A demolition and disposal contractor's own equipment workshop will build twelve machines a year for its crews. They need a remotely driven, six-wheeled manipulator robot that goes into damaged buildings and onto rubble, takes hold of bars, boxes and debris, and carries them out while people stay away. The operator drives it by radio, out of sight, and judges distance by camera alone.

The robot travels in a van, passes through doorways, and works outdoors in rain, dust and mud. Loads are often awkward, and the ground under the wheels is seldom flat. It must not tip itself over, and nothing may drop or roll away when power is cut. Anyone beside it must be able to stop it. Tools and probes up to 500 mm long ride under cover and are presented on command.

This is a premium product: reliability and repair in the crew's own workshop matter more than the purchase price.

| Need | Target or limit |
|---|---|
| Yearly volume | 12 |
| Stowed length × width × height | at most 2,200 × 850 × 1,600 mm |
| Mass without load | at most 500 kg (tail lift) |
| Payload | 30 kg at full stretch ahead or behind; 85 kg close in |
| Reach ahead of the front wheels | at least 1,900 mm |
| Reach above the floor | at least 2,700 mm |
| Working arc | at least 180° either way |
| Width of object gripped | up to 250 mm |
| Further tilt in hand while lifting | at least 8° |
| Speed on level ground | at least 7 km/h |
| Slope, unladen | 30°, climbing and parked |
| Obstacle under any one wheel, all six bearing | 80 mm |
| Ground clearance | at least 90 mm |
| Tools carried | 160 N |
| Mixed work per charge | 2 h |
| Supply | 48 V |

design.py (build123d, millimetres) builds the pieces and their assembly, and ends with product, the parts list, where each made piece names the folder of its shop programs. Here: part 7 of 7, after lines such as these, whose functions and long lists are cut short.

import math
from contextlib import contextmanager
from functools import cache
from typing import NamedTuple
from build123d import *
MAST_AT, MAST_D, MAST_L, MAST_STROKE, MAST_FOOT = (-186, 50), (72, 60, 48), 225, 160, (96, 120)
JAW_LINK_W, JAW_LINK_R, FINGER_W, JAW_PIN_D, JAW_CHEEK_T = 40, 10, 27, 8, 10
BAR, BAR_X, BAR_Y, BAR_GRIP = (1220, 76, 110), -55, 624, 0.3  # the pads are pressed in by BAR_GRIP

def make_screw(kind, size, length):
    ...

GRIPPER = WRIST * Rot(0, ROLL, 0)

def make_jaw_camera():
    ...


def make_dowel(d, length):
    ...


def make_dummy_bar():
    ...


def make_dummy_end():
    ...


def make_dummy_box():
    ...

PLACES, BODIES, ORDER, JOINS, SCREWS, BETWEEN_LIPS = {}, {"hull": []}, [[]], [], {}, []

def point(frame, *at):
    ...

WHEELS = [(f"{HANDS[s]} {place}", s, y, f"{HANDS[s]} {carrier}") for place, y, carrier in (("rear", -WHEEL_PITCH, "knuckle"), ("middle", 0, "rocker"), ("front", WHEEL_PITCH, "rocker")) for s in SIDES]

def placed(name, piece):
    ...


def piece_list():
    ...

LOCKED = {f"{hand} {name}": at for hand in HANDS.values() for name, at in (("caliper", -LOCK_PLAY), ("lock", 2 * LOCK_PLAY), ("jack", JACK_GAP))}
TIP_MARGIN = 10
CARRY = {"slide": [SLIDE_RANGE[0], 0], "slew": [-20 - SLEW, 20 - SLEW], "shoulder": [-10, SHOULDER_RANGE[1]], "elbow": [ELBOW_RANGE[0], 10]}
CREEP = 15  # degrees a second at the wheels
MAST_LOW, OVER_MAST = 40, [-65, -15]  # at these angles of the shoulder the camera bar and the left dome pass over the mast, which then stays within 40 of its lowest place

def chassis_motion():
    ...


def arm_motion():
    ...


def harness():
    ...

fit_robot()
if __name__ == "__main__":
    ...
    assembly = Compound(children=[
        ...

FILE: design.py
        *placed("Dowel 8x60", make_dowel(JAW_PIN_D, 60)),  # Dowel 8x60
        *placed("Jaw camera", make_jaw_camera()),  # Jaw camera
        *placed("Dummy bar", make_dummy_bar()),  # Dummy bar
        *placed("Dummy end", make_dummy_end()),  # Dummy end
        *placed("Dummy box", make_dummy_box()),  # Dummy box
        *placed("Countersunk screw M4x8", make_screw("ISO10642", 4, 8)),  # Countersunk screw M4x8
        *placed("Countersunk screw M4x12", make_screw("ISO10642", 4, 12)),  # Countersunk screw M4x12
        *placed("Countersunk screw M4x16", make_screw("ISO10642", 4, 16)),  # Countersunk screw M4x16
        *placed("Countersunk screw M5x16", make_screw("ISO10642", 5, 16)),  # Countersunk screw M5x16
        *placed("Countersunk screw M5x20", make_screw("ISO10642", 5, 20)),  # Countersunk screw M5x20
        *placed("Countersunk screw M8x30", make_screw("ISO10642", 8, 30)),  # Countersunk screw M8x30
        *placed("Countersunk screw M8x40", make_screw("ISO10642", 8, 40)),  # Countersunk screw M8x40
        *placed("Bolt M10x25", make_screw("ISO4017", 10, 25)),  # Bolt M10x25
        *placed("Bolt M12x16", make_screw("ISO4017", 12, 16)),  # Bolt M12x16
        *placed("Set screw M4x5", make_screw("ISO4026", 4, 5)),  # Set screw M4x5
        *placed("Set screw M4x10", make_screw("ISO4026", 4, 10)),  # Set screw M4x10
        *placed("Set screw M5x6", make_screw("ISO4026", 5, 6)),  # Set screw M5x6
        *placed("Set screw M5x8", make_screw("ISO4026", 5, 8)),  # Set screw M5x8
        *placed("Set screw M6x8", make_screw("ISO4026", 6, 8)),  # Set screw M6x8
        *placed("Set screw M8x12", make_screw("ISO4026", 8, 12)),  # Set screw M8x12
        *placed("Set screw M8x20", make_screw("ISO4026", 8, 20)),  # Set screw M8x20
        *placed("Set screw M10x20", make_screw("ISO4026", 10, 20)),  # Set screw M10x20
        *placed("Set screw M10x25", make_screw("ISO4026", 10, 25)),  # Set screw M10x25
        *placed("Cap screw M3x6", make_screw("ISO4762", 3, 6)),  # Cap screw M3x6
        *placed("Cap screw M3x10", make_screw("ISO4762", 3, 10)),  # Cap screw M3x10
        *placed("Cap screw M3x25", make_screw("ISO4762", 3, 25)),  # Cap screw M3x25
        *placed("Cap screw M3x30", make_screw("ISO4762", 3, 30)),  # Cap screw M3x30
        *placed("Cap screw M3x35", make_screw("ISO4762", 3, 35)),  # Cap screw M3x35
        *placed("Cap screw M4x10", make_screw("ISO4762", 4, 10)),  # Cap screw M4x10
        *placed("Cap screw M4x12", make_screw("ISO4762", 4, 12)),  # Cap screw M4x12
        *placed("Cap screw M4x14", make_screw("ISO4762", 4, 14)),  # Cap screw M4x14
        *placed("Cap screw M4x16", make_screw("ISO4762", 4, 16)),  # Cap screw M4x16
        *placed("Cap screw M4x20", make_screw("ISO4762", 4, 20)),  # Cap screw M4x20
        *placed("Cap screw M4x30", make_screw("ISO4762", 4, 30)),  # Cap screw M4x30
        *placed("Cap screw M4x45", make_screw("ISO4762", 4, 45)),  # Cap screw M4x45
        *placed("Cap screw M5x12", make_screw("ISO4762", 5, 12)),  # Cap screw M5x12
        *placed("Cap screw M5x20", make_screw("ISO4762", 5, 20)),  # Cap screw M5x20
        *placed("Cap screw M5x30", make_screw("ISO4762", 5, 30)),  # Cap screw M5x30
        *placed("Cap screw M5x40", make_screw("ISO4762", 5, 40)),  # Cap screw M5x40
        *placed("Cap screw M5x60", make_screw("ISO4762", 5, 60)),  # Cap screw M5x60
        *placed("Cap screw M5x65", make_screw("ISO4762", 5, 65)),  # Cap screw M5x65
        *placed("Cap screw M6x16", make_screw("ISO4762", 6, 16)),  # Cap screw M6x16
        *placed("Cap screw M6x20", make_screw("ISO4762", 6, 20)),  # Cap screw M6x20
        *placed("Cap screw M6x25", make_screw("ISO4762", 6, 25)),  # Cap screw M6x25
        *placed("Cap screw M6x30", make_screw("ISO4762", 6, 30)),  # Cap screw M6x30
        *placed("Cap screw M6x35", make_screw("ISO4762", 6, 35)),  # Cap screw M6x35
        *placed("Cap screw M6x45", make_screw("ISO4762", 6, 45)),  # Cap screw M6x45
        *placed("Cap screw M6x70", make_screw("ISO4762", 6, 70)),  # Cap screw M6x70
        *placed("Cap screw M8x20", make_screw("ISO4762", 8, 20)),  # Cap screw M8x20
        *placed("Cap screw M8x25", make_screw("ISO4762", 8, 25)),  # Cap screw M8x25
        *placed("Cap screw M8x30", make_screw("ISO4762", 8, 30)),  # Cap screw M8x30
        *placed("Cap screw M8x35", make_screw("ISO4762", 8, 35)),  # Cap screw M8x35
        *placed("Cap screw M8x45", make_screw("ISO4762", 8, 45)),  # Cap screw M8x45
        *placed("Cap screw M8x50", make_screw("ISO4762", 8, 50)),  # Cap screw M8x50
        *placed("Cap screw M8x70", make_screw("ISO4762", 8, 70)),  # Cap screw M8x70
        *placed("Cap screw M10x30", make_screw("ISO4762", 10, 30)),  # Cap screw M10x30
        *placed("Cap screw M10x45", make_screw("ISO4762", 10, 45)),  # Cap screw M10x45
        *placed("Cap screw M10x55", make_screw("ISO4762", 10, 55)),  # Cap screw M10x55
        *placed("Button screw M4x6", make_screw("ISO7380", 4, 6)),  # Button screw M4x6
        *placed("Button screw M4x8", make_screw("ISO7380", 4, 8)),  # Button screw M4x8
        *placed("Button screw M4x10", make_screw("ISO7380", 4, 10)),  # Button screw M4x10
        *placed("Button screw M4x12", make_screw("ISO7380", 4, 12)),  # Button screw M4x12
        *placed("Button screw M4x16", make_screw("ISO7380", 4, 16)),  # Button screw M4x16
        *placed("Button screw M4x35", make_screw("ISO7380", 4, 35)),  # Button screw M4x35
        *placed("Button screw M5x10", make_screw("ISO7380", 5, 10)),  # Button screw M5x10
        *placed("Button screw M5x12", make_screw("ISO7380", 5, 12)),  # Button screw M5x12
        *placed("Button screw M5x16", make_screw("ISO7380", 5, 16)),  # Button screw M5x16
        *placed("Button screw M6x12", make_screw("ISO7380", 6, 12)),  # Button screw M6x12
        *placed("Button screw M6x30", make_screw("ISO7380", 6, 30)),  # Button screw M6x30
        *placed("Button screw M8x16", make_screw("ISO7380", 8, 16)),  # Button screw M8x16
    ])
    joints, loops, couples, stops, drives = (a + b for a, b in zip(chassis_motion(), arm_motion()))
    product = {
        "name": "Six-wheeled disposal and demolition robot",
        "yearly": 12,
        "pieces": piece_list(),
        # Screws and set screws go in with medium thread lock; the faces of the hub drives and the fixed seams of hull, deck and boxes with liquid gasket; the lids lie dry on their gaskets, with a peelable bead in their seams.
        # Both boards are conformally coated, and the studs wear boots.
        "bodies": BODIES, "joins": JOINS, "order": ORDER[0],
        "tolerances": {"together": [["Axle plate", name] for name in ("Axle post", "Right side plate", "Left side plate")]},
        "joints": joints, "loops": loops, "couples": couples, "stops": stops, "drives": drives,
        "rolls": {"along": [0, 1, 0], "wheels": [[f"{wheel[0]} wheel", f"Tyre-{n}"] for n, wheel in enumerate(WHEELS, 1)]},
        "tools": [{"on": "Palm-1", "at": point(GRIPPER, 0, BAR_Y, 0), "payload_kg": 30}],  # at full stretch ahead or behind; 85 kg close in only with a stronger jaw drive, which isn't drawn yet
        # The controller works these out from the axes' absolute encoders, the load cells, the tilt sensor and the lock drive's currents, and also keeps the arm off the deck and, with 85 kg, the hand tipped down by at least 30 degrees.
        "interlocks": [{"frees": ["slide", "slew", "shoulder", "elbow"], "when": LOCKED},
                       {"frees": list(LOCKED), "to": "open", "when": CARRY, "tip_margin_unlocked": TIP_MARGIN},
                       {"limits": [f"{wheel[0]} wheel" for wheel in WHEELS], "speed": CREEP, "unless": CARRY},
                       {"limits": ["slide", "slew", "shoulder", "elbow", "pitch", *(f"{wheel[0]} wheel" for wheel in WHEELS)], "tip_margin": TIP_MARGIN, "always_free": "a move that widens the margin"},
                       {"limits": ["mast"], "range": [0, MAST_LOW], "when": {"shoulder": OVER_MAST}},
                       {"limits": ["shoulder"], "kept_out_of": OVER_MAST, "unless": {"mast": [0, MAST_LOW]}}],
        "carries": [{"on": ["Drawer-1"], "newtons": 160}],
        "bends": [[f"Slot lip-{n}", copy] for n in (1, 2) for copy in BETWEEN_LIPS],  # the plough holds the lips aside for itself and for all that lies within it
        "show": [{"move": {"roll": 400, "steering": 12}, "seconds": 1.2},
                 {"move": {"steering": 0, **LOCKED}, "seconds": 0.4},
                 {"move": {"shoulder": -68, "elbow": 78, "pitch": -15, "drawer": 350}, "seconds": 1.6},
                 {"move": {"slew": 35, "slide": 380, "shoulder": -85, "elbow": 85, "pitch": 0, "wrist roll": 45, "mast": MAST_STROKE, "pan": 40, "tilt": -15}, "seconds": 2},
                 {"move": {"jaws": 1800}, "seconds": 0.8}],
        # Rails. 48 V: four AGM batteries 12 V 45 Ah in series, main fuse 125 A on the plus post, isolator, main contactor (200 A), 16 mm2 bus over the five drive cards, and back by the minus bar.
        #   Behind the contactor, panel fuse 40 A: two chain cables of 6 mm2, plus and minus, through the energy chain to the arm drive. Ahead of the isolator, panel fuse 20 A: the charging socket.
        #   12 V 10 A: the converter, behind the isolator and a panel fuse of 5 A, with a terminal for each pole of its input and its output, to the controller board, and by the 8 mm chain cable
        #   (12 V, 0 V, CAN and the stop loop) to the turret board; 3.3 V is made on each board.
        # Drive cards (30 A, 60 A peak an axis; the controller holds their sum to 100 A): six hub motors (24 A, 53 A peak), each with Hall sensors and brake, by a 10 mm cable (3 x 2.5 mm2) to the socket
        #   in its terminal box; slide motor (18 A) with brake and encoder, 7 mm; steering actuator (1 A) with its sensor, 7 mm; drawer motor (1 A) with brake, 4 mm.
        #   For towing, 48 V from outside on the charging socket's two spare poles (2.4 A, 5 mm) lifts the six wheel brakes through the cards' release inputs.
        # Lock drive (4 x 3 A; 48 V and CAN from the bus, 5 mm): two calipers (2.1 A) and two jacks (0.7 A), each by a 4 mm cable to a socket of its own; it stops each at its set current.
        # Controller board: contactor coil, tail camera, and 12 V and CAN for the drive cards and the tilt sensor.
        # Arm drive (12 A, 25 A peak): slew motor (5 A) with brake and encoder, shoulder and elbow actuators (10 A) with brakes, load cells and limit switches, each 6 mm; mast motor (1 A) with its sensor, 4 mm.
        # The 8 mm cable in the boom leaves the arm drive with 48 V (1.5 mm2, by way of the boom fuse of 15 A), 12 V, a return for each, and CAN. At the wrist these take the four power poles and two signal poles
        #   of each hybrid socket. They feed the pitch motor's own drive, the hand camera, and the wrist drive (5 A, 10 A peak): roll motor, its brake and its encoder; through the slip ring, jaw motor with
        #   encoder, and 12 V from the socket to the jaw camera.
        # Turret board: radio (12 V and serial commands), video switch, mast head and domes (12 V and CAN), lamps, the angle sensors of shoulder and elbow, and the turret's stop button.
        # Video, by 75 ohm coax to the video switch and from it to the radio's video input: tail camera (through the energy chain), mast head (in the mast's coiled cable), both domes (the left one's
        #   in the cable between them), hand camera, and jaw camera (through the slip ring's video way); the last two cross the wrist in the signal loop.
        # The stop buttons of hull and turret lie in series in the loop of the contactor's coil, which the controller board switches: all drives lose 48 V, every axis of chassis and arm is held by its brake
        #   or screw, and the cameras stay on.
        "cables": harness(),
        "spec": {"grams": 394000, "volts": 48},
    }
